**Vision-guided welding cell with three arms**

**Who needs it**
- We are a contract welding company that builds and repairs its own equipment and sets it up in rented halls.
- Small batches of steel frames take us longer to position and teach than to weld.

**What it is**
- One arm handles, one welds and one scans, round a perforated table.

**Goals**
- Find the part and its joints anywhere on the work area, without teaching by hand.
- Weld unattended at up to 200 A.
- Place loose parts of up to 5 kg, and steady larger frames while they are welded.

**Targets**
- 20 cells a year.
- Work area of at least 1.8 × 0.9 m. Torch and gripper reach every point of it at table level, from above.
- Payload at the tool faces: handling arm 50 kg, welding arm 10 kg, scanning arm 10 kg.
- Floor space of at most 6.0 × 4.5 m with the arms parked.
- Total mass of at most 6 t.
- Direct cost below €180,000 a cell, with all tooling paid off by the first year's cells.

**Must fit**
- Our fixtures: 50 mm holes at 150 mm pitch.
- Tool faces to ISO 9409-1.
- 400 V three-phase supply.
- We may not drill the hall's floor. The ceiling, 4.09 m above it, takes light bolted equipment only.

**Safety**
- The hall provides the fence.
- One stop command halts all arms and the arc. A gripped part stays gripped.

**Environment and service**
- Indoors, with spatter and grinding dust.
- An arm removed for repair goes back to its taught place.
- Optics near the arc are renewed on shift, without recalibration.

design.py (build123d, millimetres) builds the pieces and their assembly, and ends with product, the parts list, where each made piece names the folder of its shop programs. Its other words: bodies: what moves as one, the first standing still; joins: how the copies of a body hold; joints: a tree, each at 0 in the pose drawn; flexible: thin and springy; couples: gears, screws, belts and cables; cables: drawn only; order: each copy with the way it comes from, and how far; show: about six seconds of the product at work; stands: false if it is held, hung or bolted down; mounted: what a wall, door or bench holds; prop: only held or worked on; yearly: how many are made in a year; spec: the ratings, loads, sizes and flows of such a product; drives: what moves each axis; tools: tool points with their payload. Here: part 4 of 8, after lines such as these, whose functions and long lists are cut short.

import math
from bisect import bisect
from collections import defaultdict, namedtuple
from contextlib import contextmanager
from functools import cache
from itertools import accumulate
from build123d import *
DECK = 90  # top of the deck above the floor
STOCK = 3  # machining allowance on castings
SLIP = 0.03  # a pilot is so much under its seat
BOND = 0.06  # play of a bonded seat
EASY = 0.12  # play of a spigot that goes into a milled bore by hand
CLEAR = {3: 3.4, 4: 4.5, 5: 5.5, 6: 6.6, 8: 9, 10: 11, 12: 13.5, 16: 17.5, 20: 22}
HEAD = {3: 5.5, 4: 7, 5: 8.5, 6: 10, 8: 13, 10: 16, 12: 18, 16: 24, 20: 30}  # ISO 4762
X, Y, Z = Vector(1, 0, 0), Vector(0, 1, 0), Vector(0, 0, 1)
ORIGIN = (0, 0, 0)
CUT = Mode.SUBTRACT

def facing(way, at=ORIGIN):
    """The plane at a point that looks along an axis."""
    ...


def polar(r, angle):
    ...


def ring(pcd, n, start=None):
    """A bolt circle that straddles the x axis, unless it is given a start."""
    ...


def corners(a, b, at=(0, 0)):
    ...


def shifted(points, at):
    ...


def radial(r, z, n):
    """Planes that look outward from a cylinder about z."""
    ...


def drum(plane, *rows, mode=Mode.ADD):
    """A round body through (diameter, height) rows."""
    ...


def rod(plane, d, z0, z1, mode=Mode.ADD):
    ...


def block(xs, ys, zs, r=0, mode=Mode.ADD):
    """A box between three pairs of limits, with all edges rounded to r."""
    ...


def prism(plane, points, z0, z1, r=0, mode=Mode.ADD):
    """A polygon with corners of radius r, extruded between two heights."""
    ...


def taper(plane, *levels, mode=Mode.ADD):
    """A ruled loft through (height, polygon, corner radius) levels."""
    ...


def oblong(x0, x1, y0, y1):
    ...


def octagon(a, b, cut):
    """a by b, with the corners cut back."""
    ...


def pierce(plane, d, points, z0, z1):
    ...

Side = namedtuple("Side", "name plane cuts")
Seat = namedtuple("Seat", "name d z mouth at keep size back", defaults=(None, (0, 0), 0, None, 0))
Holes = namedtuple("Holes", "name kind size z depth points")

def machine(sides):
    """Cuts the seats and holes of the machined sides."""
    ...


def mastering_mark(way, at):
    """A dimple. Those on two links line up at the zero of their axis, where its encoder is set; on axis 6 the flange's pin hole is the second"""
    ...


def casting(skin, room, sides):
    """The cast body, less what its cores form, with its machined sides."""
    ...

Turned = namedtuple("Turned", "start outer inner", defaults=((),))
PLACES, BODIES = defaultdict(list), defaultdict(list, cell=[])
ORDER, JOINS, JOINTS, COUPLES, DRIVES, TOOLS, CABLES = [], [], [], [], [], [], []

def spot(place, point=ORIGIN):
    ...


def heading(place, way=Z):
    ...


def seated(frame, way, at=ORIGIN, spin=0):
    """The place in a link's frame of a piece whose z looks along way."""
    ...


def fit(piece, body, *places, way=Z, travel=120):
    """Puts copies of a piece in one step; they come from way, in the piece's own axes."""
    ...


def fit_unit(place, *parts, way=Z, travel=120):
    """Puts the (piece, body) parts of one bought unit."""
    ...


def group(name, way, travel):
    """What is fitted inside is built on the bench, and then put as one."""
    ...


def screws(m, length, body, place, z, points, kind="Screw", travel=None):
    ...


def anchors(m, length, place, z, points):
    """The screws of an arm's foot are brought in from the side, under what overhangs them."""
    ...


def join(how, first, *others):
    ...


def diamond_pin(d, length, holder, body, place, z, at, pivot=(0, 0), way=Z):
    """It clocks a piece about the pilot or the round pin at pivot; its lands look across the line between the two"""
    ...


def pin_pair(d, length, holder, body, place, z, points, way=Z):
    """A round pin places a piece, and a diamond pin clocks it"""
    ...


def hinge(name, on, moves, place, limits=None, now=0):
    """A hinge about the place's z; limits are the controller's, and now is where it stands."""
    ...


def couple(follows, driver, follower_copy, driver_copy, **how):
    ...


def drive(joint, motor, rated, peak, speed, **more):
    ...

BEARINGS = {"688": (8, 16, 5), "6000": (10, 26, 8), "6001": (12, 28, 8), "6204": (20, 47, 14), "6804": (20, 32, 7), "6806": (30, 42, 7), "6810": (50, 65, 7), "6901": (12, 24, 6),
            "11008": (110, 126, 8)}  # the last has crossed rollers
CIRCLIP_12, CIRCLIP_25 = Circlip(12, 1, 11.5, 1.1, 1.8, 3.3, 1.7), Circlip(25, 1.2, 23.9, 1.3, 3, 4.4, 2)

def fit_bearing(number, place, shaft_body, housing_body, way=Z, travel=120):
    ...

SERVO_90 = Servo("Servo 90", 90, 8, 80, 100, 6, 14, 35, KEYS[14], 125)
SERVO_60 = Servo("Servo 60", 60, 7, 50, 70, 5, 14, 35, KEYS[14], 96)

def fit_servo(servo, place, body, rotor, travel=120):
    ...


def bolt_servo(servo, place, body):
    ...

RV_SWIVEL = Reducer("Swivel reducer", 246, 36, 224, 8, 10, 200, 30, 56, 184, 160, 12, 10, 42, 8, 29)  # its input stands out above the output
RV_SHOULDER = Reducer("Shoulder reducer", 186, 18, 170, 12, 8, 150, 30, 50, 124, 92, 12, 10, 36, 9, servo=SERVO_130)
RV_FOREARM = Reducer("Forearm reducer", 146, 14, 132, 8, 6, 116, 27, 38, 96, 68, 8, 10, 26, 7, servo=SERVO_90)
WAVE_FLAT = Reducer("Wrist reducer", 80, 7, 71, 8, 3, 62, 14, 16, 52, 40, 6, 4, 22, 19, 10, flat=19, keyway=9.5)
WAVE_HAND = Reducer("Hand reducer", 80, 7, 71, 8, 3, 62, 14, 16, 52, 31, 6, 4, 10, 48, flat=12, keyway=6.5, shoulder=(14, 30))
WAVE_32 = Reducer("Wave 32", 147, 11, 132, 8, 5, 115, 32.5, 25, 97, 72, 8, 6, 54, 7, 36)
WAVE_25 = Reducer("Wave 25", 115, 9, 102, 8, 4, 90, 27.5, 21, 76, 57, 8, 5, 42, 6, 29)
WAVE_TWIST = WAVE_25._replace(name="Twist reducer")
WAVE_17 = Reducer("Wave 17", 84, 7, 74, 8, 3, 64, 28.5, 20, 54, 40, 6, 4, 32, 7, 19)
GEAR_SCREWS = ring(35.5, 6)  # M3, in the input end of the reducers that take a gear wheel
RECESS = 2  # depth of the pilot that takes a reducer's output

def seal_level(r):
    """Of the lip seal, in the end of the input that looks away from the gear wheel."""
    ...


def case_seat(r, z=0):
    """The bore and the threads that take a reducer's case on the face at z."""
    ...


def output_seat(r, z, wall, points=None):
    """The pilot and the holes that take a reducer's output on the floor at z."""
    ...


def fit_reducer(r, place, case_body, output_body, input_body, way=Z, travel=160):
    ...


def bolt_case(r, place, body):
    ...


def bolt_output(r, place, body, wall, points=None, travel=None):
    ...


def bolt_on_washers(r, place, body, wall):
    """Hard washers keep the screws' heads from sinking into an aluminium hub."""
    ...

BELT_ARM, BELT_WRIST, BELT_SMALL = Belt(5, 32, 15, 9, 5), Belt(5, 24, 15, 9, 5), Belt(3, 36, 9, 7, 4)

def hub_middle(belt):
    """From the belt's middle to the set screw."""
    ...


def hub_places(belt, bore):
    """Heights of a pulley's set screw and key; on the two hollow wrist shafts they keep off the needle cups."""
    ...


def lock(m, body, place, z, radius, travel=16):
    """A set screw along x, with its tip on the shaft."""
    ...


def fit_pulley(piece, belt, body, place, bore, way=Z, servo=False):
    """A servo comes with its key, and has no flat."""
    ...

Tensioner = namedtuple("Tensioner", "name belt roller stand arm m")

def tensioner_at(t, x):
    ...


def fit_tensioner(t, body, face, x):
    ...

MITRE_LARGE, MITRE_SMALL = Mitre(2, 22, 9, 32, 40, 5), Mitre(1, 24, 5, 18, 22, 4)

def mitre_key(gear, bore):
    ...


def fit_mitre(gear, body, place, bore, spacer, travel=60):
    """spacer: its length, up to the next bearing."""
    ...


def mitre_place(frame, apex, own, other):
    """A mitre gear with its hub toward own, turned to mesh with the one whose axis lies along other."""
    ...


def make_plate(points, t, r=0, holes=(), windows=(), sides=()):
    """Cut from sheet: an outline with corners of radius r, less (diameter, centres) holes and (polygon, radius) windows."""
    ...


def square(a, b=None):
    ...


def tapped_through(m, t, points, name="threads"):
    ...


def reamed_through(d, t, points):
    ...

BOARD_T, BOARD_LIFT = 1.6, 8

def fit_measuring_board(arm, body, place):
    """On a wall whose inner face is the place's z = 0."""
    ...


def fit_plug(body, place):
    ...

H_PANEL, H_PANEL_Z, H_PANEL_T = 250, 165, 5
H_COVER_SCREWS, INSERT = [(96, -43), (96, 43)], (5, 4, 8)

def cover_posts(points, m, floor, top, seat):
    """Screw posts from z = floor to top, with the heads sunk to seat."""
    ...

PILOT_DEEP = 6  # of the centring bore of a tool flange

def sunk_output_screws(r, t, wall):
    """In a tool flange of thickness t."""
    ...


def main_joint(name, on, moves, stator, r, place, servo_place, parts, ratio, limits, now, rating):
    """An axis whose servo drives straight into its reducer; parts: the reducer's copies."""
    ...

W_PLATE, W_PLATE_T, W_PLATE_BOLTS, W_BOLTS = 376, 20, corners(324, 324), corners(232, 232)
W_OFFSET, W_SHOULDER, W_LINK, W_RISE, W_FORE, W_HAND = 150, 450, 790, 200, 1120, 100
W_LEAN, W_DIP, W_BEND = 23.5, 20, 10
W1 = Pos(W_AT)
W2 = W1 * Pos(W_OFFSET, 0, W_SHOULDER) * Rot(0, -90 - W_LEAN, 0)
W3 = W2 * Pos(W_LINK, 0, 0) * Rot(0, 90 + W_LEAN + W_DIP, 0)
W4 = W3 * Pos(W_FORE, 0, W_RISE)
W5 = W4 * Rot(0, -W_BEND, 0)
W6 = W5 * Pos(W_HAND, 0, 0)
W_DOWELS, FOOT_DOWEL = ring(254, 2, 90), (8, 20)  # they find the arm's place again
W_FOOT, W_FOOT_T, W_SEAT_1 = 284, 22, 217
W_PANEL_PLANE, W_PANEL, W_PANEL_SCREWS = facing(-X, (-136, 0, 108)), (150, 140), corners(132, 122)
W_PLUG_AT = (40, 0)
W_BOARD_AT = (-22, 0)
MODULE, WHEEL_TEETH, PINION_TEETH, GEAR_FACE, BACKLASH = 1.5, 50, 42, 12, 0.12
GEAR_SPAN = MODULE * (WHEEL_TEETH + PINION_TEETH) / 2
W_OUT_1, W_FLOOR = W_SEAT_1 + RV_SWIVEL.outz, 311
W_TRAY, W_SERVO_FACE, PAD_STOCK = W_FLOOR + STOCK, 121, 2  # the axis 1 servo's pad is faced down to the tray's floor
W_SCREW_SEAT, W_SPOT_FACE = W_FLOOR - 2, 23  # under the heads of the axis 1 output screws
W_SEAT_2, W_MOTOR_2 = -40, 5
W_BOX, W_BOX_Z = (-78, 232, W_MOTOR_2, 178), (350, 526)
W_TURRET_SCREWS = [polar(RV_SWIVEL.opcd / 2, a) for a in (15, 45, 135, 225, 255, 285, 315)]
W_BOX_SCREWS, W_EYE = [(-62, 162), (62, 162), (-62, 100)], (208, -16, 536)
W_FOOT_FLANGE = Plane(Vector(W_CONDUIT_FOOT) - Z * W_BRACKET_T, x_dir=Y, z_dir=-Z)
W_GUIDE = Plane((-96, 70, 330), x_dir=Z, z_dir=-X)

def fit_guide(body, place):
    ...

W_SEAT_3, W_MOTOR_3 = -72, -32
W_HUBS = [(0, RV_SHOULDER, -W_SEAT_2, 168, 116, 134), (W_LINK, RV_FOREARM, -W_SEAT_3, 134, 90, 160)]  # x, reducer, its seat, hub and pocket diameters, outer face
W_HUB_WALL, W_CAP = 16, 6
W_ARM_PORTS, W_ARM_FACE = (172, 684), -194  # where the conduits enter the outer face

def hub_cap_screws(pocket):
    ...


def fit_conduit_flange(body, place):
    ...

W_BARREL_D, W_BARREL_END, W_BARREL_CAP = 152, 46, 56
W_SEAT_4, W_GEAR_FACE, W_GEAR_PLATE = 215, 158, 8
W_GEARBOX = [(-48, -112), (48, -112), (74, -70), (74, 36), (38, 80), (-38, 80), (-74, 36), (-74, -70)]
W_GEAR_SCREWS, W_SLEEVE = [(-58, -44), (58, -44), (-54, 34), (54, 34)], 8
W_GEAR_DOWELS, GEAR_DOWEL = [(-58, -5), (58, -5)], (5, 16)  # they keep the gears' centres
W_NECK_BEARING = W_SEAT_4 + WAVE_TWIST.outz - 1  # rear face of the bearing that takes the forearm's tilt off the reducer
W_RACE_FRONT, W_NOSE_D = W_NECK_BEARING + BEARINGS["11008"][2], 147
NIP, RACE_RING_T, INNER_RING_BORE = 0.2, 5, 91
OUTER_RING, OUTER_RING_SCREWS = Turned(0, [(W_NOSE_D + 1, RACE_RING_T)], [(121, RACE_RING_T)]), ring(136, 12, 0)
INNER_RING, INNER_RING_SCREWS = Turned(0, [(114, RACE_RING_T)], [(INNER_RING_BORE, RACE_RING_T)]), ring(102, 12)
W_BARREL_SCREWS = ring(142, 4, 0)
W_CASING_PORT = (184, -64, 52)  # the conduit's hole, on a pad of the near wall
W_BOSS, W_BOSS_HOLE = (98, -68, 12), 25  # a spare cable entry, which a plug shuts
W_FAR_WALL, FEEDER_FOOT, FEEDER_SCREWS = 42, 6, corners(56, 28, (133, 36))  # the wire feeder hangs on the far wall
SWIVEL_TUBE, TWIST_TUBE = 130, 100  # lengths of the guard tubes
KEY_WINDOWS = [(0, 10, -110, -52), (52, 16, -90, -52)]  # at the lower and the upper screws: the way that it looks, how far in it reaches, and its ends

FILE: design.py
def make_gear_cover():
    """Over the axis 4 servo; z = 0 is the gear plate's rear face, and the cover lies below it."""
    with BuildPart() as cover:
        for wall, mode in ((0, Mode.ADD), (3, CUT)):
            k = 1 - wall / 74
            taper(Plane.XY, (0, [(x * k, y * k) for x, y in W_GEARBOX], 5 - wall), (wall / 2 - 48, [(x * k * 0.95, y * k if y < 0 else y * k * 0.9) for x, y in W_GEARBOX], 5 - wall),
                  (wall - 104, [(x * k * 0.72, y * k if y < -100 else y * k * 0.9 if y < 0 else y * k * 0.3 - 8) for x, y in W_GEARBOX], 5 - wall), mode=mode)
        add([Solid.make_cylinder(14.5, 12, Plane((x, y, -12))) for x, y in W_GEAR_SCREWS])
        pierce(Plane.XY, HEAD[6] + BOND, W_GEAR_SCREWS, -12, 0)  # for the sleeves that take the screws' load
        pierce(Plane.XY, 12, W_GEAR_SCREWS, -110, -W_SLEEVE)
        for x, y in W_GEAR_SCREWS:  # windows for the key, square through the sloping wall
            angle, inward, low, high = KEY_WINDOWS[y > 0]
            u, v = polar(1, angle)
            prism(Plane((x, y, 0), x_dir=Z, z_dir=(math.copysign(u, x), v, 0)), oblong(low, high, -7, 7), -inward, 30, 3, CUT)
        block((-58, -24), (-115, -92), (-54, -22), mode=CUT)  # the harness enters here
    return cover.part


# ---------------------------------------------------------------- forearm: neck and extension
W_TUBE_X = (W_SEAT_4 + WAVE_TWIST.outz, 423, 650)
W_TUBE, W_TUBE_FLANGE, W_TUBE_WALL, W_SPIGOT = 102, 14, 5, 76
W_TUBE_SCREWS = corners(82, 82)
W_NECK_WALL, W_COLLAR = 10, 118


@cache
def w_tube_skin(k):
    x0, x1 = W_TUBE_X[k:k + 2]
    with BuildPart() as skin:
        prism(facing(X), octagon(W_TUBE, W_TUBE, 29), x0, x1, 5)
        prism(facing(X), square(W_TUBE - 1), x1 - W_TUBE_FLANGE, x1 + RECESS + STOCK, 9)
        if k:
            prism(facing(X), square(W_TUBE - 1), x0 - STOCK, x0 + W_TUBE_FLANGE, 9)
        else:
            rod(facing(X), W_COLLAR, x0 - RECESS - STOCK, x0 + 22)
    return skin.part


@cache
def w_tube_room(k):
    x0, x1 = W_TUBE_X[k:k + 2]
    with BuildPart() as room:
        prism(facing(X), octagon(W_TUBE - 2 * W_TUBE_WALL, W_TUBE - 2 * W_TUBE_WALL, 26), x0 + (W_TUBE_FLANGE if k else W_NECK_WALL), x1 - W_TUBE_FLANGE, 5)
        drum(facing(X), (68 if k else 34, x0 - 40), (68 if k else 34, x0 + 30), (68, x0 + 40), (68, x1 + 40))
    return room.part


def w_tube_sides(k):
    x0, x1 = W_TUBE_X[k:k + 2]
    front = [Seat("spigot's end", 100, x1 + RECESS, keep=50), Seat("flange", 156, x1, keep=W_SPIGOT - EASY),
             Holes("screws", "drill", CLEAR[6], x1, W_TUBE_FLANGE + 1, W_TUBE_SCREWS) if k else Holes("screws", "tap through", 6, x1, W_TUBE_FLANGE + 1, W_TUBE_SCREWS)]
    rear = [Seat("flange", 156, -x0, keep=50), Seat("pilot", W_SPIGOT, -x0 - RECESS - 1, -x0), Holes("screws", "drill", CLEAR[6], -x0, W_TUBE_FLANGE + 1, W_TUBE_SCREWS)] if k else [
        Seat("face", 132, RECESS - x0, keep=10), Seat("ring's pilot", 156, -W_NECK_BEARING - NIP, keep=INNER_RING_BORE - EASY), Seat("journal", 156, -W_RACE_FRONT, keep=BEARINGS["11008"][0]),
        *output_seat(WAVE_TWIST, -x0, W_NECK_WALL), Holes("ring screws", "tap", 4, -W_NECK_BEARING - NIP, 8, INNER_RING_SCREWS)]
    return [Side("front", facing(X), front), Side("rear", facing(-X), rear), *([] if k else [mastering_mark(-Z, (W_RACE_FRONT + RACE_RING_T + 5, 0, -W_COLLAR / 2))])]


def make_forearm_tube(k):
    with BuildPart() as tube:
        casting(w_tube_skin(k), w_tube_room(k), w_tube_sides(k))
    return tube.part


# ---------------------------------------------------------------- wrist; x = 0 is axis 5
W_WRIST_REAR, W_WRIST_SEAM = W_TUBE_X[2] - W_FORE, -200
W_SEAT_5, W_WEB, W_COVER_Y, W_LID_Y, W_SERVO_Y = -44, -62, -101, 50, -49
W_SERVO_X, W_BELT_Y = {"bend": -291, "flange": -381}, {"bend": -71.5, "flange": -83.5}
W_LID, W_LID_SCREWS = oblong(-452, -228, -47, 47), corners(208, 80, (-340, 0))
W_COVER_SCREWS = {"rear": corners(200, 68, (-330, 0)), "front": [(x, s * z) for x, z in ((-180, 31), (-56, 30)) for s in (-1, 1)]}
W_TENSIONERS = {name: (Tensioner(f"{word} tension arm", BELT_SMALL, 16, W_WEB - W_BELT_Y[name], 18, 4), x) for name, word, x in (("bend", "Low", -90), ("flange", "High", -336))}


def w_web(inset=0):
    return [(W_WRIST_REAR + 6 + inset, inset - 48), (-240, inset - 48), (-100, inset - 39), (-20, inset - 47), (24, inset - 43), (48 - inset, -18),
            (48 - inset, 18), (24, 43 - inset), (-20, 47 - inset), (-100, 39 - inset), (-240, 48 - inset), (W_WRIST_REAR + 6 + inset, 48 - inset)]


@cache
def w_wrist_skin():
    with BuildPart() as skin:
        prism(facing(X), [(W_WEB + 4, -51), (W_LID_Y + STOCK, -51), (W_LID_Y + STOCK, 51), (W_WEB + 4, 51)], W_WRIST_REAR - STOCK, -222, 4)
        taper(facing(X), (-224, oblong(W_WEB + 4, 16, -45, 45), 6), (-160, oblong(W_WEB + 4, 12, -41, 41), 6), (-150, oblong(W_WEB + 4, -20, -39, 39), 6), (-70, oblong(W_WEB + 4, -42, -36, 36), 6))
        prism(facing(-Y), w_web(), -W_SEAT_5 - STOCK, STOCK - W_WEB, 8)
    return skin.part


@cache
def w_wrist_room():
    with BuildPart() as room:
        prism(facing(Y), oblong(W_WRIST_REAR + 20, -230, -44, 44), W_SERVO_Y + PAD_STOCK, W_LID_Y - 8, 10)
        prism(facing(Y), oblong(-436, -244, -35, 35), 0, W_LID_Y + 30, 6)
        rod(facing(X), 68, W_WRIST_REAR - 40, -440)
        taper(facing(X), (-232, oblong(-46, 8, -37, 37), 6), (-168, oblong(-46, 5, -34, 34), 6))
        for x, d in ((W_SERVO_X["bend"], SERVO_60.pilot), (W_SERVO_X["flange"], SERVO_60.pilot), (0, WAVE_FLAT.body)):
            rod(facing(-Y, (x, 0, 0)), d - 2 * STOCK, 20, 100)
    return room.part


W_WRIST_SIDES = [
    Side("belt side", facing(-Y), [Seat("cover face", 24, -W_WEB, at=(-210, 0), size=(540, 116)), *(Seat("servo pilot", SERVO_60.pilot, 46, at=(x, 0)) for x in W_SERVO_X.values()),
                                   Holes("cover screws", "tap", 4, -W_WEB, 8, [p for points in W_COVER_SCREWS.values() for p in points]),
                                   Holes("tensioners", "tap", 4, -W_WEB, 8, [tensioner_at(*t) for t in W_TENSIONERS.values()])]),
    Side("lid side", facing(Y), [Seat("lid face", 24, W_LID_Y, at=(-348, 0), size=(274, 122)), Seat("reducer face", 104, W_SEAT_5, keep=40),
                                 Seat("reducer bore", WAVE_FLAT.body, W_WEB - 1, W_SEAT_5), Holes("reducer screws", "tap", 3, W_SEAT_5, 7, ring(WAVE_FLAT.pcd, WAVE_FLAT.n)),
                                 *(Seat("servo face", 22, W_SERVO_Y, at=(x, 0), size=(66, 66)) for x in W_SERVO_X.values()),
                                 Holes("servo screws", "tap", 5, W_SERVO_Y, 8, [p for x in W_SERVO_X.values() for p in shifted(ring(SERVO_60.pcd, 4), (x, 0))]),
                                 Holes("lid screws", "tap through", 4, W_LID_Y, 8.5, W_LID_SCREWS)]),
    Side("rear", facing(-X), [Seat("flange", 176, -W_WRIST_REAR, keep=50), Seat("pilot", W_SPIGOT, -W_WRIST_REAR - RECESS - 1, -W_WRIST_REAR),
                              Holes("screws", "tap", 6, -W_WRIST_REAR, 13, W_TUBE_SCREWS)]),
    mastering_mark(Z, (0, W_SEAT_5 - 8, 45)),
]


def make_welding_wrist():
    with BuildPart() as wrist:
        casting(w_wrist_skin(), w_wrist_room(), W_WRIST_SIDES)
    return wrist.part


def make_wrist_lid():
    return make_plate(W_LID, 2, 5, [(CLEAR[4], W_LID_SCREWS)])


def make_belt_case(end):
    """The two halves of the long cover over the belts."""
    with BuildPart() as cover:
        taper(Plane.XY, (-W_WEB, w_web(), 8), (-W_WEB + 24, w_web(1), 8), (-W_COVER_Y, w_web(10), 8))
        taper(Plane.XY, (-W_WEB, w_web(2.5), 6), (-W_WEB + 23, w_web(3.5), 6), (-W_COVER_Y - 2.5, w_web(11.5), 6), mode=CUT)
        block((W_WRIST_SEAM - 0.3, 100) if end == "rear" else (-600, W_WRIST_SEAM + 0.3), (-60, 60), (0, 120), mode=CUT)
        cover_posts(W_COVER_SCREWS[end], 4, -W_WEB, -W_COVER_Y - 2, 6 - W_WEB)
    return cover.part


W_OUT_5, W_HAND_WALL, W_HAND_Y, W_SEAT_6, W_HAND_BEARING = W_SEAT_5 + WAVE_FLAT.outz, 6, 28, 72, 32
W_HAND_SCREWS = ring(68, 3, 60)
W_CROSS_SHAFT = Turned(10, [(8, 96)])
W_CROSS_FLATS = (MITRE_SMALL.back - MITRE_SMALL.m, hub_middle(BELT_SMALL) - W_BELT_Y["flange"])
W_CROSS_KEYS = (mitre_key(MITRE_SMALL, 8), -hub_places(BELT_SMALL, 8)[1] - W_BELT_Y["flange"])


@cache
def w_hand_skin():
    with BuildPart() as skin:
        rod(facing(Y), 84, W_OUT_5 - RECESS - STOCK, W_HAND_Y + STOCK)
        drum(facing(X), (52, 0), (54, 42), (80, 56), (80, W_SEAT_6 + STOCK))
    return skin.part


@cache
def w_hand_room():
    with BuildPart() as room:
        drum(facing(Y), (22, -60), (22, W_OUT_5 + W_HAND_WALL), (54, W_OUT_5 + W_HAND_WALL), (54, 60))
        drum(facing(X), (30, 0), (30, 29), (20, 30), (20, 43), (40, 48), (56, 59.5), (56, 105))
    return room.part


W_HAND_SIDES = [
    Side("reducer side", facing(-Y), [Seat("hub face", 88, RECESS - W_OUT_5), *output_seat(WAVE_FLAT, -W_OUT_5, W_HAND_WALL)]),
    Side("cap side", facing(Y), [Seat("cap face", 88, W_HAND_Y, keep=40), Holes("cap screws", "tap", 3, W_HAND_Y, 7, W_HAND_SCREWS)]),
    Side("nose", facing(X), [Seat("reducer face", 94, W_SEAT_6, keep=44), *case_seat(WAVE_HAND, W_SEAT_6), Seat("boss", 37, 43), Seat("bearing seat", 26, W_HAND_BEARING - 4, 43)]),
    mastering_mark(Z, (0, W_OUT_5 + 6, 42)), mastering_mark(Y, (W_SEAT_6 - 8, 40, 0)),
]


def make_welding_hand():
    with BuildPart() as hand:
        casting(w_hand_skin(), w_hand_room(), W_HAND_SIDES)
    return hand.part


# Tool flange to ISO 9409-1-63-4-M6; z = 0 is its face
W_FLANGE_T, W_TOOL_SCREWS, W_TOOL_PIN, W_TOOL_PILOT = W_HAND - W_SEAT_6 - WAVE_HAND.outz, ring(63, 4), (31.5, 0), 40
W_FLANGE_WALL = W_FLANGE_T - PILOT_DEEP - WAVE_HAND.om
W_FLANGE = Turned(-W_FLANGE_T - RECESS, [(80, 0)], [(WAVE_HAND.outd, -W_FLANGE_T), (14, -PILOT_DEEP), (W_TOOL_PILOT, 0)])
W_FLANGE_SIDES = [Side("face", Plane.XY, [*sunk_output_screws(WAVE_HAND, W_FLANGE_T, W_FLANGE_WALL), Holes("tool screws", "tap through", 6, 0, W_FLANGE_T + RECESS + 0.5, W_TOOL_SCREWS),
                                          Holes("pin hole", "ream", 6, 0, 6, [W_TOOL_PIN])])]

# ---------------------------------------------------------------- torch; x = 0 is the flange's face
TORCH_TILT, TORCH_CLAMP, TORCH_TIP = 8, (205, 68), (444, 0)  # the wire's end lies on axis 6
BRACKET_Y, BRACKET_T = 23, 12
TORCH_PLACE = Pos(TORCH_CLAMP[0], 0, TORCH_CLAMP[1]) * Rot(0, TORCH_TILT, 0)
TORCH_SCREWS, NOSE_SCREWS = corners(18, 46), [(101, 8), (118, -7)]
TORCH_DOWELS, NOSE_DOWELS, BRACKET_DOWEL = [(0, -23), (0, 23)], [(101, -7), (118, 8)], (5, 16)  # they keep the wire's end in its place
W_HEAD_PLACE = Pos(128, BRACKET_Y + BRACKET_T, 52) * Rot(0, 14, 0) * Rot(-90, 0, 0)
HEAD_L, HEAD_W, HEAD_H, HEAD_WALL, HEAD_PORT = 150, 95, 55, 3, 22
HEAD_SCREWS, HEAD_GROMMET = corners(80, 70, (62, 0)), 10


def make_shock_sensor():
    with BuildPart() as sensor:
        drum(facing(X), (W_TOOL_PILOT - SLIP, 1 - PILOT_DEEP), (W_TOOL_PILOT - SLIP, 0), (78, 0), (78, 7), (50, 7), (50, 26), (78, 30), (80, 60), (72, 64), (72, 80), (56, 92), (44, 92))
        block((92, 126), (-BRACKET_Y, BRACKET_Y), (-18, 18), 3)
        pierce(facing(X), CLEAR[6], W_TOOL_SCREWS, 0, 7)
        pierce(facing(X), HEAD[6] + 1, W_TOOL_SCREWS, 7, 126)
        pierce(facing(X), 6, [W_TOOL_PIN], 0, 7)
        pierce(facing(-Y), BRACKET_DOWEL[0], NOSE_DOWELS, -BRACKET_Y, 9 - BRACKET_Y)
        pierce(facing(-Y), 6, NOSE_SCREWS, -BRACKET_Y, 12 - BRACKET_Y)
    return sensor.part


NOSE_THREADS = [{"male": False, "d": 6, "pitch": 1, "from": [x, BRACKET_Y, z], "to": [x, BRACKET_Y - 12, z]} for x, z in NOSE_SCREWS]


def make_shock_ring():
    """Sets the force at which the sensor trips."""
    with BuildPart() as ring_nut:
        drum(facing(X), (39, 126), (45, 129), (45, 138), (39, 141))
    return ring_nut.part


def on_bracket(place, points):
    """Where points of a piece's plane lie on the torch bracket."""
    return [(round((p := (place * Pos(x, y)).position).X, 3), round(p.Z, 3)) for x, y in points]


TORCH_SIDE = TORCH_PLACE * facing(-Y).location
BRACKET_DOWELS = NOSE_DOWELS + on_bracket(TORCH_SIDE, TORCH_DOWELS)
BRACKET_SIDES = [tapped_through(5, BRACKET_T, on_bracket(TORCH_SIDE, TORCH_SCREWS)), tapped_through(4, BRACKET_T, on_bracket(W_HEAD_PLACE, HEAD_SCREWS)),
                 reamed_through(BRACKET_DOWEL[0], BRACKET_T, BRACKET_DOWELS)]


def make_torch_bracket():
    return make_plate([(93, -16), (232, -16), (245, 0), (245, 96), (150, 100), (93, 14)], BRACKET_T, 6, [(CLEAR[6], NOSE_SCREWS)], sides=BRACKET_SIDES)


def make_torch():
    """Air-cooled MIG torch, 250 A; the origin is the middle of its clamp."""
    tip = (TORCH_PLACE.inverse() * Pos(TORCH_TIP[0] - 12, 0, TORCH_TIP[1] + 5)).position
    knee = Vector(140, 0, 0)
    way = (tip - knee).normalized()
    with BuildPart() as torch:
        drum(facing(X), (30, -130), (40, -122), (42, -40), (36, -20), (36, 20), (44, 22), (44, 44), (30, 52), (18, 56))
        block((-16, 16), (-BRACKET_Y, BRACKET_Y), (-30, 30), 4)
        with BuildLine() as neck:
            FilletPolyline((50, 0, 0), knee, tip - way * 60, radius=110)
        with BuildSketch(Plane.YZ.offset(50)):
            Circle(9)
        sweep(path=neck.line)
        drum(Plane(tip, z_dir=way), (19, -72), (24, -68), (24, -16), (17, 0))  # nozzle
        rod(Plane(tip, z_dir=way), 13, -12, 0, CUT)
        drum(Plane(tip, z_dir=way), (6, -12), (5, 1), (1.2, 2), (1.2, 13))  # contact tip and wire
        pierce(facing(-Y), CLEAR[5], TORCH_SCREWS, -BRACKET_Y, BRACKET_Y)
        pierce(facing(-Y), BRACKET_DOWEL[0], TORCH_DOWELS, -BRACKET_Y, 9 - BRACKET_Y)
    return torch.part


# ---------------------------------------------------------------- stereo head; it looks along +x, and its floor lies on z = 0
def head_shell():
    block((0, HEAD_L), (-HEAD_W / 2, HEAD_W / 2), (0, HEAD_H), 2)
    block((HEAD_WALL, HEAD_L - HEAD_WALL), (HEAD_WALL - HEAD_W / 2, HEAD_W / 2 - HEAD_WALL), (HEAD_WALL, HEAD_H - HEAD_WALL), mode=CUT)


HEAD_PARTING = [(-1, HEAD_H - 5), (HEAD_L - 6, HEAD_WALL + 0.5), (HEAD_L + 1, HEAD_WALL + 0.5)]
HEAD_GAP, HEAD_GASKET = 1, 1.5  # the hood's posts leave this gap, and squeeze a foam gasket by a third
WINDOW_Z, WINDOW, FILTER_GLASS, COVER_GLASS = 27, (72, 20), (80, 26, 3), (80, 26, 1)
# On the torch's head a cheap cover glass lies on the filter, in a frame under a copper shield, and an air knife blows across it, away from the arc's gas.
# Their four screws go into the hood only, so that the glass is changed without moving the head
HEAD_FRONT, SHIELD, SHIELD_SCREWS = facing(X, (HEAD_L, 0, WINDOW_Z)), (94, 48), corners(81, 34)
FRAME_T, SHIELD_T, KNIFE = FILTER_GLASS[2] + COVER_GLASS[2], 1.5, (94, 12, 8)
STEREO, STEREO_SCREWS = ((112, 138), (-40, 40), (HEAD_WALL, 40)), [(125, y) for y in (-25, 25)]

def make_head_tray():
    with BuildPart() as tray:
        head_shell()
        prism(facing(-Y), [*HEAD_PARTING, (HEAD_L + 1, HEAD_H + 1), (-1, HEAD_H + 1)], -60, 60, mode=CUT)
        pierce(Plane.XY, CLEAR[4], HEAD_SCREWS, 0, HEAD_WALL)
        machine([Side("underside", facing(-Z), [Holes("module screws", "sink", 3, -0.2, HEAD_WALL, STEREO_SCREWS)])])
        rod(facing(X, (0, 0, HEAD_PORT)), HEAD_GROMMET, -1, HEAD_WALL + 1, CUT)  # the cable leaves here
    return tray.part


def make_head_hood():
    with BuildPart() as hood:
        head_shell()
        prism(facing(-Y), [*((x, z + HEAD_GAP) for x, z in HEAD_PARTING), (HEAD_L + 1, -1), (-1, -1)], -60, 60, mode=CUT)
        cover_posts(HEAD_SCREWS, 4, HEAD_WALL, HEAD_H - 1, 14)
        for y, z in SHIELD_SCREWS:  # bosses of the threaded inserts
            rod(facing(X, (0, y, WINDOW_Z + z)), 10, STEREO[0][1] + 0.5, HEAD_L - 1)
        pierce(HEAD_FRONT, INSERT[0], SHIELD_SCREWS, -INSERT[2] - 2, 0)
        prism(HEAD_FRONT, square(*WINDOW), -HEAD_WALL - 1, 0, mode=CUT)
    return hood.part


def make_head_gasket():
    with BuildPart() as gasket:
        head_shell()
        prism(facing(-Y), [*HEAD_PARTING, *((x, z + HEAD_GASKET) for x, z in HEAD_PARTING[::-1])], -60, 60, mode=Mode.INTERSECT)
    return gasket.part


def make_glass(sizes):
    return make_plate(square(*sizes[:2]), sizes[2])


FRAME_SIDES = [Side("face", Plane.XY, [Holes("screws", "drill", CLEAR[4], FRAME_T, FRAME_T + 0.5, SHIELD_SCREWS)])]


def make_glass_frame():
    return make_plate(square(*SHIELD), FRAME_T, 3, windows=[(square(FILTER_GLASS[0] + 1, FILTER_GLASS[1] + 0.6), 0)], sides=FRAME_SIDES)


def make_spatter_shield():
    return make_plate(square(*SHIELD), SHIELD_T, 3, [(CLEAR[4], SHIELD_SCREWS)], [(square(WINDOW[0] + 4, WINDOW[1] + 2), 3)])


def make_air_knife():
    """It lies on the shield's two lower screws, with its slit toward the window."""
    (long, wide, t), lower = KNIFE, SHIELD_SCREWS[::2]
    y = lower[0][1]
    with BuildPart() as knife:
        prism(Plane.XY, shifted(square(long, wide), (0, y)), 0, t, 2)
        block((-WINDOW[0] / 2, WINDOW[0] / 2), (y, y + wide), (1, 1.3), mode=CUT)
        rod(facing(-X, (0, y, t / 2)), t - 1, long / 2, long / 2 + 9)  # push-in fitting
        pierce(Plane.XY, CLEAR[4], lower, 0, t)
    return knife.part


def make_stereo_module():
    with BuildPart() as module:
        block(*STEREO, 2)
        for y, d in ((-26, 18), (0, 10), (26, 18)):  # two lenses and the line laser
            rod(facing(X, (0, y, 26)), d, STEREO[0][1], HEAD_L - 5)
        pierce(Plane.XY, 3, STEREO_SCREWS, HEAD_WALL, HEAD_WALL + 7)
    return module.part


def fit_head(body, place, length):
    with group(f"{body} head", heading(place), 30):
        tray = fit("Head tray", body, place, travel=30)
        join("glue", tray, fit("Head gasket", body, place, travel=60))
        fit("Head grommet", body, seated(place, X, (0, 0, HEAD_PORT)), way=-Z, travel=12)
        fit("Stereo module", body, place, travel=60)
        screws(3, 8, body, seated(place, -Z), -0.2, STEREO_SCREWS, "Sunk screw")
    join("glue", hood := fit("Head hood", body, place, travel=70), fit("Head window", body, place * HEAD_FRONT.location, travel=10))
    screws(4, length, body, place, 14, HEAD_SCREWS)
    return hood


def fit_spatter_guard(hood, body, place):
    front = place * HEAD_FRONT.location
    join("press", hood, *fit("Insert", body, *(front * Pos(x, y) for x, y in SHIELD_SCREWS), travel=20))  # melted in
    for piece, z in (("Glass frame", 0), ("Cover glass", FILTER_GLASS[2]), ("Spatter shield", FRAME_T), ("Air knife", FRAME_T + SHIELD_T)):
        fit(piece, body, front * Pos(0, 0, z), travel=20)
    screws(4, 12, body, front, FRAME_T + SHIELD_T, SHIELD_SCREWS[1::2])
    screws(4, 20, body, front, FRAME_T + SHIELD_T + KNIFE[2], SHIELD_SCREWS[::2])


# ---------------------------------------------------------------- putting the welding arm together
def fit_gear_servo(servo, place, rise, body, rotor):
    """A servo with its pinion, whose far face lies rise above the flange."""
    motor = fit_servo(servo, place, body, rotor)
    pinion = fit("Pinion", rotor, gear := place * Pos(0, 0, rise) * Rot(180, 0, 0), way=-Z, travel=40)
    lock(5, rotor, gear, GEAR_FACE + 5, servo.shaft / 2)
    return motor, pinion


def build_welding_arm():
    deck = "cell"
    fit("Welding base", deck, W1, travel=30)
    panel = W1 * W_PANEL_PLANE.location
    with group("connector panel", heading(panel), 60):
        fit("Connector panel", deck, panel)
        fit_measuring_board("W", deck, panel * Pos(*W_BOARD_AT) * Rot(180, 0, 90))
    screws(5, 12, deck, panel, H_PANEL_T, W_PANEL_SCREWS)
    fit_plug(deck, panel * Pos(*W_PLUG_AT, H_PANEL_T))

    one = seated(W1, Z, (0, 0, W_SEAT_1))
    with group("swivel reducer", [0, 0, 1], 60):
        first = fit_reducer(RV_SWIVEL, one, deck, "W turret", "W1 input")
        join("press", first[2], fit("Tube seal", "W1 input", one * Pos(0, 0, seal_level(RV_SWIVEL)), way=-Z, travel=10))
    bolt_case(RV_SWIVEL, one, deck)
    end = seated(W1, Z, (0, 0, W_OUT_1 + RV_SWIVEL.tail), 90)
    wheel = fit("Gear wheel", "W1 input", end, travel=20)
    PLACES[f"{RV_SWIVEL.name} input"][-1] = one * Rot(0, 0, 90)
    screws(3, 16, "W1 input", end, GEAR_FACE, GEAR_SCREWS)
    with group("welding turret", [0, 0, 1], 160):
        turret = fit("Welding turret", "W turret", W1)
        join("glue", turret, fit("Swivel tube", "W turret", W1 * Pos(0, 0, W_TRAY - SWIVEL_TUBE), way=-Z, travel=60))
        join("glue", turret, fit("Chamber plug", "W turret", W1 * Pos(0, GEAR_SPAN, W_OUT_1), way=-Z, travel=20))
        fit_conduit_flange("W turret", W1 * W_FOOT_FLANGE.location)
    bolt_output(RV_SWIVEL, one, "W turret", W_SCREW_SEAT - W_OUT_1, W_TURRET_SCREWS)
    place = seated(W1, -Z, (0, GEAR_SPAN, W_TRAY), 180)
    with group("swivel servo", [0, 0, 1], 60):
        motor, pinion = fit_gear_servo(SERVO_90, place, W_TRAY - W_OUT_1 - RV_SWIVEL.tail, "W turret", "W1 rotor")
    bolt_servo(SERVO_90, place, "W turret")
    hinge("W1", deck, "W turret", one, (-170, 170))
    hinge("W1 input", "W turret", "W1 input", one)
    hinge("W1 rotor", "W turret", "W1 rotor", seated(W1, Z, (0, GEAR_SPAN, W_FLOOR)))
    couple("W1 input", "W1", first[2], first[1], ratio=121, unit=True)
    couple("W1 rotor", "W1 input", pinion, wheel, ratio=-WHEEL_TEETH / PINION_TEETH)
    drive("W1", motor, 380, 950, 200)

    two, three = seated(W1, -Y, (W_OFFSET, W_SEAT_2, W_SHOULDER), 90), seated(W3, -Y, (0, W_SEAT_3, 0), -90)
    second = fit_reducer(RV_SHOULDER, two, "W turret", "W arm", "W2 rotor", travel=80)
    bolt_case(RV_SHOULDER, two, "W turret")
    fit("Welding lower arm", "W arm", W2, way=-Y, travel=100)
    PLACES[f"{RV_SHOULDER.name} output"][-1] = output = seated(W2, -Y, (0, W_SEAT_2, 0))
    bolt_on_washers(RV_SHOULDER, output, "W arm", W_HUB_WALL)
    main_joint("W2", "W turret", "W arm", "W turret", RV_SHOULDER, two, seated(W1, -Y, (W_OFFSET, W_MOTOR_2, W_SHOULDER), 90), second, 121, (-165, 78), W_LEAN, (860, 2150, 200))
    fit("Servo box", "W turret", W1, way=Z, travel=200)
    screws(5, 16, "W turret", W1, W_BOX_Z[0] + 8, W_BOX_SCREWS)
    fit("Eye bolt", "W turret", W1 * Pos(W_EYE) * Rot(0, 0, 90), travel=25)

    with group("elbow casing", heading(W3, Y), 60):
        casing = fit("Elbow casing", "W casing", W3)
        third = fit_reducer(RV_FOREARM, three, "W casing", "W arm", "W3 rotor", travel=80)
        bolt_case(RV_FOREARM, three, "W casing")
    PLACES[f"{RV_FOREARM.name} output"][-1] = output = seated(W2, -Y, (W_LINK, W_SEAT_3, 0))
    bolt_on_washers(RV_FOREARM, output, "W arm", W_HUB_WALL)
    main_joint("W3", "W arm", "W casing", "W casing", RV_FOREARM, three, seated(W3, -Y, (0, W_MOTOR_3, 0), -90), third, 141, (-82, 180), -W_LEAN - W_DIP, (390, 1000, 210))
    for (x, *_, pocket, face), cap in zip(W_HUBS, ("Shoulder cap", "Elbow cap")):
        fit(cap, "W arm", place := seated(W2, -Y, (x, -face, 0)), travel=80)
        screws(4, 10, "W arm", place, 3, hub_cap_screws(pocket))
    for x in W_ARM_PORTS:
        fit_conduit_flange("W arm", seated(W2, -Y, (x, W_ARM_FACE, 0)))
    fit_conduit_flange("W casing", seated(W3, -Y, W_CASING_PORT))
    join("press", casing, fit("Casing plug", "W casing", seated(W3, -Y, W_BOSS), travel=30))
    fit("Barrel cap", "W casing", place := seated(W3, Y, (0, W_BARREL_END, 0)), travel=80)
    screws(4, 10, "W casing", place, 3, W_BARREL_SCREWS)

    def along(x, way=X, spin=0):
        return seated(W3, way, (x, 0, W_RISE), spin)

    four, end = along(W_SEAT_4), along(W_SEAT_4 - WAVE_TWIST.depth - WAVE_TWIST.tail, -X, 90)
    with group("roll reducer", heading(four), 90):
        roll = fit_reducer(WAVE_TWIST, four, "W casing", "W forearm", "W4 input")
        join("press", roll[2], fit("Tube seal", "W4 input", four * Pos(0, 0, seal_level(WAVE_TWIST)), travel=10))
        wheel = fit("Gear wheel", "W4 input", end, travel=20)
        PLACES[f"{WAVE_TWIST.name} input"][-1] = four * Rot(0, 0, 90)
        screws(3, 16, "W4 input", end, GEAR_FACE, GEAR_SCREWS)
    bolt_case(WAVE_TWIST, four, "W casing")
    plate = along(W_GEAR_FACE - W_GEAR_PLATE)
    place = plate * Pos(0, -GEAR_SPAN) * Rot(0, 0, 180)
    pin_pair(*GEAR_DOWEL, casing, "W casing", plate, W_GEAR_PLATE, W_GEAR_DOWELS, -Z)
    with group("gear plate", heading(four, -Z), 110):
        join("glue", fit("Gear plate", "W casing", plate), fit("Twist tube", "W casing", plate, travel=20))
        motor, pinion = fit_gear_servo(SERVO_60, place, W_SEAT_4 - WAVE_TWIST.depth - WAVE_TWIST.tail - W_GEAR_FACE + W_GEAR_PLATE, "W casing", "W4 rotor")
        bolt_servo(SERVO_60, place, "W casing")
    with group("gear cover", heading(plate, -Z), 130):
        cover = fit("Gear cover", "W casing", plate)
        join("glue", cover, *fit("Sleeve", "W casing", *(plate * Pos(x, y, -W_SLEEVE) for x, y in W_GEAR_SCREWS), travel=20))
    screws(6, 25, "W casing", plate * Rot(0, 180, 0), W_SLEEVE, W_GEAR_SCREWS)
    hinge("W4", "W casing", "W forearm", four, (-150, 150))
    hinge("W4 input", "W casing", "W4 input", four)
    hinge("W4 rotor", "W casing", "W4 rotor", place)
    couple("W4 input", "W4", roll[2], roll[1], ratio=-50, unit=True)
    couple("W4 rotor", "W4 input", pinion, wheel, ratio=-WHEEL_TEETH / PINION_TEETH)
    drive("W4", motor, 39, 98, 470)

    tube = W3 * Pos(0, 0, W_RISE)
    with group("forearm neck", heading(four), 20):
        neck = fit("Forearm neck", "W forearm", tube)
        fit("Outer race ring", "W casing", along(W_RACE_FRONT), way=-Z, travel=20)
        rollers = fit_bearing("11008", along(W_NECK_BEARING), "W forearm", "W casing", -Z, 20)
        fit("Inner race ring", "W forearm", along(W_NECK_BEARING, -X), travel=20)
        screws(4, 12, "W forearm", along(W_NECK_BEARING, -X), RACE_RING_T - 0.2, INNER_RING_SCREWS, "Sunk screw")
    join("press", neck, rollers[0])
    join("press", casing, rollers[1])
    screws(4, 12, "W casing", along(W_RACE_FRONT), RACE_RING_T - 0.2, OUTER_RING_SCREWS, "Sunk screw")
    bolt_output(WAVE_TWIST, four, "W forearm", W_NECK_WALL, travel=220)
    for piece, place, flange in (("Forearm extension", tube, along(W_TUBE_X[1])), ("Welding wrist", W4, along(W_TUBE_X[2], -X))):
        fit(piece, "W forearm", place, way=X, travel=20)
        for point in W_TUBE_SCREWS:
            screws(6, 25, "W forearm", flange, W_TUBE_FLANGE, [point])

    five, six = seated(W4, Y, (0, W_SEAT_5, 0)), seated(W5, X, (W_SEAT_6, 0, 0))
    with group("bend reducer", heading(five), 60):
        bend = fit_reducer(WAVE_FLAT, five, "W forearm", "W hand", "W5 input")
        PLACES[f"{WAVE_FLAT.name} output"][-1] = output = seated(W5, Y, (0, W_SEAT_5, 0))
        races = [fit_bearing("688", five * Pos(0, 0, z), "W cross", "W5 input", way, 20) for z, way in ((-WAVE_FLAT.depth - WAVE_FLAT.tail, -Z), (WAVE_FLAT.outz - 6, Z))]
        wheels = {"bend": fit_pulley("Small pulley 22", BELT_SMALL, "W5 input", seated(W4, -Y, (0, W_BELT_Y["bend"], 0)), WAVE_FLAT.shaft)}
    bolt_case(WAVE_FLAT, five, "W forearm")
    hand = fit("Welding hand", "W hand", W5, way=Y, travel=30)
    bolt_output(WAVE_FLAT, output, "W hand", W_HAND_WALL)
    cross = mitre_place(W5, ORIGIN, -Y, X)
    with group("wrist cross shaft", heading(W5, Y), 140):
        shaft = fit("Small cross shaft", "W cross", cross)
        gear = fit_mitre(MITRE_SMALL, "W cross", cross, 8, 1 - W_OUT_5 - MITRE_SMALL.back)
    with group("hand reducer", heading(six), 80):
        last = fit_reducer(WAVE_HAND, six, "W hand", "W flange", "W6 input")
        nose = fit_bearing("6000", seated(W5, X, (W_HAND_BEARING, 0, 0)), "W6 input", "W hand", -Z, 40)
        last_pinion = fit_mitre(MITRE_SMALL, "W6 input", mitre_place(W5, ORIGIN, X, Y), 10, W_HAND_BEARING - MITRE_SMALL.back)
    bolt_case(WAVE_HAND, six, "W hand")
    join("press", shaft, *(race[0] for race in races))
    join("press", bend[2], *(race[1] for race in races))
    join("press", last[2], nose[0])
    join("press", hand, nose[1])  # a push fit: the input's shoulder places the bearing, and its outer ring follows
    fit("Hand cap", "W hand", place := seated(W5, Y, (0, W_HAND_Y, 0)), travel=20)
    screws(3, 8, "W hand", place, 3, W_HAND_SCREWS)
    motors = {}
    for name, rotor, driven in (("bend", "W5 rotor", "W5 input"), ("flange", "W6 rotor", "W cross")):
        x, y = W_SERVO_X[name], W_BELT_Y[name]
        place = seated(W4, -Y, (x, W_SERVO_Y, 0), 90)
        with group(f"wrist {name} servo", heading(W4, Y), 160):
            motors[name] = fit_servo(SERVO_60, place, "W forearm", rotor)
            driver = fit_pulley("Small servo pulley", BELT_SMALL, rotor, seated(W4, -Y, (x, y, 0), 90), SERVO_60.shaft, servo=True)
        bolt_servo(SERVO_60, place, "W forearm")
        wheel = wheels.get(name) or fit_pulley("Small pulley 8", BELT_SMALL, driven, seated(W5, Y, (0, y, 0)), 8, -Z)
        belt = fit(f"Small {name} belt", "W forearm", seated(W4, -Y, (x, y, 0)), travel=40)
        hinge(rotor, "W forearm", rotor, place)
        couple(rotor, driven, driver, wheel, belt=belt)
    for tensioner, x in W_TENSIONERS.values():
        fit_tensioner(tensioner, "W forearm", seated(W4, -Y, (0, W_WEB, 0)), x)
    for end in W_COVER_SCREWS:
        fit(f"{end.title()} belt case", "W forearm", seated(W4, -Y), travel=60)
        screws(4, 12, "W forearm", seated(W4, -Y), 6 - W_WEB, W_COVER_SCREWS[end])
    fit("Wrist lid", "W forearm", place := seated(W4, Y, (0, W_LID_Y, 0)), travel=20)
    screws(4, 8, "W forearm", place, 2, W_LID_SCREWS)
    flange = fit("Welding flange", "W flange", tool := seated(W6, X), travel=20)
    bolt_output(WAVE_HAND, six, "W flange", W_FLANGE_WALL)
    hinge("W5", "W forearm", "W hand", seated(W4, -Y), (-135, 135), W_BEND)
    hinge("W6", "W hand", "W flange", six, (-210, 210))
    hinge("W5 input", "W forearm", "W5 input", seated(W4, -Y))
    hinge("W cross", "W hand", "W cross", cross)
    hinge("W6 input", "W hand", "W6 input", six)
    couple("W5 input", "W5", bend[2], bend[1], ratio=-80, unit=True)
    couple("W6 input", "W6", last[2], last[1], ratio=-50, unit=True)
    couple("W cross", "W6 input", gear, last_pinion, ratio=-1)
    drive("W5", motors["bend"], 22, 43, 450)
    drive("W6", motors["flange"], 16, 34, 700, **{"with": "W5"})
    TOOLS.append({"on": flange, "at": spot(W6), "payload_kg": 10})

    diamond_pin(6, 12, flange, "W flange", tool, 0, W_TOOL_PIN)
    fit_unit(W6, ("Shock sensor", "W flange"), ("Shock ring", "W flange"), way=X, travel=20)
    screws(6, 16, "W flange", tool, 7, W_TOOL_SCREWS, travel=160)
    with group("torch bracket", heading(W6, Y), 20):
        place = seated(W6, -Y, (0, BRACKET_Y + BRACKET_T, 0))
        bracket = fit("Torch bracket", "W flange", place)
        for pair in (BRACKET_DOWELS[:2], BRACKET_DOWELS[2:]):
            pin_pair(*BRACKET_DOWEL, bracket, "W flange", place, BRACKET_T, pair)
    screws(6, 20, "W flange", seated(W6, Y), BRACKET_Y + BRACKET_T, [(x, -z) for x, z in NOSE_SCREWS])
    fit("Torch", "W flange", W6 * TORCH_PLACE, way=-Y, travel=60)
    screws(5, 55, "W flange", W6 * TORCH_SIDE, BRACKET_Y, TORCH_SCREWS)
    fit_spatter_guard(fit_head("W flange", W6 * W_HEAD_PLACE, 25), "W flange", W6 * W_HEAD_PLACE)
    fit("Wire feeder", "W casing", W3, way=Y, travel=40)
    screws(6, 14, "W casing", seated(W3, Y), W_FAR_WALL + FEEDER_FOOT, [(x, -z) for x, z in FEEDER_SCREWS])
    fit_guide("W turret", W1 * W_GUIDE.location)


def assemble_welding_arm():
    plate = fit("Welding base plate", "cell", W1 * Pos(0, 0, -W_PLATE_T), travel=30)
    screws(16, 50, "cell", W1, 0, W_PLATE_BOLTS)
    pin_pair(*FOOT_DOWEL, plate, "cell", W1, 0, W_DOWELS)
    with group("welding arm", [0, 0, 1], 60):
        build_welding_arm()
    anchors(16, 40, W1, W_FOOT_T, W_BOLTS)


# ================================================================ scanning arm
S_PEDESTAL = 450
S_AT = (-800, 500, DECK + S_PEDESTAL)
S_SHOULDER, S_SIDE, S_UPPER, S_ELBOW, S_FORE, S_WRIST, S_HAND = 127, 176, 612, 128, 572, 116, 92
S_LEAN, S_DIP = 16, 33

S1 = Pos(S_AT)
S2 = S1 * Pos(0, -S_SIDE, S_SHOULDER) * Rot(0, -90 - S_LEAN, 0)
S3 = S2 * Pos(S_UPPER, S_ELBOW, 0) * Rot(0, 90 + S_LEAN + S_DIP, 0)
S4 = S3 * Pos(S_FORE, -S_WRIST, 0) * Rot(0, -S_DIP, 0)
S5 = S4 * Pos(0, 0, S_WRIST)
S6 = S5 * Pos(S_HAND, 0, 0)

# Frameless motors: stator diameter, stack, length over the windings, stator bore, rotor bore
Motor = namedtuple("Motor", "name od stack length gap bore")
# A joint module: z = 0 is the reducer's seat, +z the output, +x the neck. end: of the drum; parting: where the next piece seats on the hub.
Module = namedtuple("Module", "name reducer motor drum end cap parting neck_od neck_bore neck neck_z spigot m n")
LARGE = Module("Large", WAVE_32, Motor("Motor 85", 85, 23, 34, 63, 51), 156, -123, 8, 30, 140, 124, 96, -50, 16, 6, 6)
MEDIUM = Module("Medium", WAVE_25, Motor("Motor 70", 70, 18, 28, 51, 40), 122, -105, 9, 25, 112, 98, 80, -39, 15, 5, 6)
SMALL = Module("Small", WAVE_17, Motor("Motor 50", 50, 14, 22, 35, 26), 93, -101, 11, 24, 88, 76, 60, -32, 14, 4, 4)
AIR_GAP, REAR_WALL, HUB_WALL, DRUM_WALL = 0.6, 9, 6, 4.5
CABLE_TUBE, JOURNAL = 14, 20
# The brake and the encoders; heights count from the rear wall toward the cap. The brake's star lies between two friction washers, and these between the flange of a bonded hub
# and a pressure plate that two flats on the hub drive, so that both linings carry. A disc spring presses the plate; shims, counted in at assembly, set its height.
# When the pin catches a spoke at speed, the star slips at 2 x 0.3 x 15.5 mm x the spring's force = 3.7, 1.8 or 0.7 N m. Through 100 to 1 that is more than the stretched arm asks with 10 kg,
# and less than the reducers' momentary peak. The springs work where their curves flatten: 0.1 of wear takes 13% of the force
CLUTCH_BORE, CLUTCH_SLEEVE, CLUTCH_FLATS, CLUTCH_D, CLUTCH_Z = 19, CIRCLIP_25.d, 23, 36, 0.5
FRICTION_T, STAR_T, STAR_D, PRESSURE_T, SPRING_ROOM, SHIM_T, RING_T = 1, 2.5, 44, 1, 1.4, 0.2, 3
CLUTCH_FLANGE = CLUTCH_Z + 2
STAR_Z = CLUTCH_FLANGE + FRICTION_T
SPRING_Z = STAR_Z + STAR_T + FRICTION_T + PRESSURE_T
MOTOR_RING_Z = SPRING_Z + SPRING_ROOM + CIRCLIP_25.t
CLUTCH_END, MOTOR_RING_D = MOTOR_RING_Z + RING_T, (31, CLUTCH_SLEEVE)
CLUTCH_HUB = Turned(CLUTCH_Z, [(CLUTCH_D, CLUTCH_FLANGE), (CLUTCH_SLEEVE - BOND, CLUTCH_END)], [(CLUTCH_BORE, CLUTCH_END)])
CLUTCH_HUB_SIDES = [Side("flats", Plane.XY, [Seat("flat", 12, STAR_Z + STAR_T + 0.5, at=(side * (CLUTCH_FLATS / 2 + 7), 0), size=(14, 26)) for side in (-1, 1)])]
CIRCLIP_GROOVE = (CIRCLIP_25.groove, MOTOR_RING_Z - CIRCLIP_25.wide, MOTOR_RING_Z)
CLUTCH_SPRINGS = {"Large": (0.7, 1.65, 1), "Medium": (0.55, 1.4, 2), "Small": (0.4, 1.15, 3)}  # thickness, free height and shims; pressed by 0.45, 0.4 and 0.35 they give 394, 192 and 80 N
DRIVE_BOARD_D, DRIVE_BOARD_HOLE, DRIVE_FLAT, DRIVE_SCREWS, DRIVE_LIFT = 76, 16, 31, ring(64, 3, 60), 15
BOARD_TOP, POST_H, POST_STUD, POST_AF = DRIVE_LIFT + BOARD_T, 10, 6, 5.5  # hexagon posts hold the board, and take the cap's screws
TUBE_END = BOARD_TOP + 5.4  # the cable tube runs in a bush in the board, and ends in the output's ring
SOLENOID, SOLENOID_EARS = Rot(0, 0, -120) * Pos(30, 0), [(0, -11), (0, 11)]  # on the rear wall, seen from the cap
DRIVE_SOCKETS = {"in": (23.8, 14.6), "out": (23.8, -14.6), "motor": (-4, 30.5), "brake": (0, -31.5)}  # they face the cap
CHAIN_TURN, CHAIN_D, DATA_D = 270, 7, 3.4  # the chain's sockets on the board; its cable, and the head's lead beside it


def input_end(module):
    return -module.reducer.depth - module.reducer.tail


def stack_floor(module):
    return input_end(module) - 5 - module.motor.stack


def winding_floor(module):
    return stack_floor(module) - 7


def rear_floor(module):
    return winding_floor(module) - REAR_WALL


def tube_end(module):
    return rear_floor(module) - TUBE_END


def lead_radius(module):
    """Where the motor's leads pass the rear wall."""
    return (module.motor.od + module.motor.gap) / 4


def neck_plane(module, z=None):
    return Plane((0, 0, module.neck_z if z is None else z), x_dir=Y, z_dir=X)


def clamp_holes(frame, module, d, z, kind):
    """The radial screws that hold a spigot in a neck: countersinks outside, threads inside."""
    wall = (module.neck_od - module.neck_bore) / 2
    holes = Holes("clamp screws", kind, module.m, -0.4 if kind == "sink" else 0, wall + 0.5 if kind == "sink" else 8.5, [(0, 0)])
    return [Side("clamp screws", Plane(frame.location * plane.location), [holes]) for plane in radial(d / 2, z, module.n)]


def neck_sides(module, plane):
    floor = module.neck - module.spigot - 1
    return [Side("neck", plane, [Seat("neck face", module.neck_od + 14, module.neck, keep=module.neck_bore - 24), Seat("neck bore", module.neck_bore, floor, module.neck)]),
            *clamp_holes(plane, module, module.neck_od, module.neck - module.spigot / 2, "sink")]


@cache
def housing_skin(module):
    with BuildPart() as skin:
        rod(Plane.XY, module.drum, module.end - STOCK, module.reducer.outz - 3 + STOCK)
        rod(neck_plane(module), module.neck_od, 0, module.neck + STOCK)
    return skin.part


@cache
def housing_room(module):
    r, motor = module.reducer, module.motor
    with BuildPart() as room:
        rod(neck_plane(module), module.neck_bore - 2 * STOCK, 0, module.neck + 30)
        rod(Plane.XY, module.drum - 1, module.end, 40, CUT)
        rows = [(module.drum - 2 * DRUM_WALL, module.end - 30), (module.drum - 2 * DRUM_WALL, rear_floor(module)), (26, rear_floor(module)), (26, winding_floor(module) + STOCK),
                (motor.od - 9, winding_floor(module) + STOCK), (motor.od - 2 * STOCK, stack_floor(module) + STOCK), (motor.od - 2 * STOCK, STOCK - r.depth - 1.5),
                (r.body - 2 * STOCK, STOCK - r.depth - 1.5), (r.body - 2 * STOCK, STOCK), (r.od - 4, STOCK), (r.od - 4, r.outz + 30)]
        drum(Plane.XY, *rows)
        if module is not SMALL:  # four pockets round the stator, with ribs between them
            wall, inner, outer, shelf = module.drum / 2 - DRUM_WALL - 0.5, motor.od / 2 + 4, r.body / 2 + 4, -r.depth - 7
            section = [(inner, rear_floor(module) - 1), (wall, rear_floor(module) - 1), (wall, -3 * r.m - 3), (outer, -3 * r.m - 3), (outer, shelf), (inner, shelf)]
            with PolarLocations(0, 4, -42):
                add(Solid.revolve(Face(Wire.make_polygon([(x, 0, z) for x, z in section])), 84, Axis.Z))
        low = module.neck_z - module.neck_bore / 2 + 5  # the cable's way from the neck to the board
        block((motor.od / 2 + 4, module.neck), (-8, 8), (low, module.neck_z - 6))
        block((r.body / 2 + 4, module.neck), (-8, 8), (low, module.neck_z + 6))
        block((motor.od / 2 + 4, module.drum / 2 - DRUM_WALL - 1), (-8, 8), (rear_floor(module) - 5, module.neck_z - 6))
    return room.part


def housing_sides(module):
    r, motor = module.reducer, module.motor
    return [
        Side("output end", Plane.XY, [
            Seat("lip", module.drum + 12, r.outz - 3, keep=r.od - 20), Seat("counterbore", r.od + 1, 0, keep=r.body - 20), *case_seat(r),
            Seat("stator seat", motor.od, stack_floor(module), -r.depth - 1.5), Seat("room for the windings", motor.od - 2, winding_floor(module)),
            Seat("bearing seat", BEARINGS["6804"][1], winding_floor(module) - 7, winding_floor(module))]),
        Side("cap end", facing(-Z), [Seat("rim", module.drum + 12, -module.end, keep=module.drum - 34),
                                     Holes("board screws", "tap", 3, -rear_floor(module), 6, DRIVE_SCREWS),
                                     Holes("solenoid screws", "tap", 3, -rear_floor(module), 6, [spot(SOLENOID, ear)[:2] for ear in SOLENOID_EARS]),
                                     Holes("motor leads", "drill", 5, -rear_floor(module), REAR_WALL + 0.5, [(0, lead_radius(module))])]),
        *neck_sides(module, neck_plane(module))]


def make_housing(module):
    with BuildPart() as housing:
        casting(housing_skin(module), housing_room(module), housing_sides(module))
    return housing.part
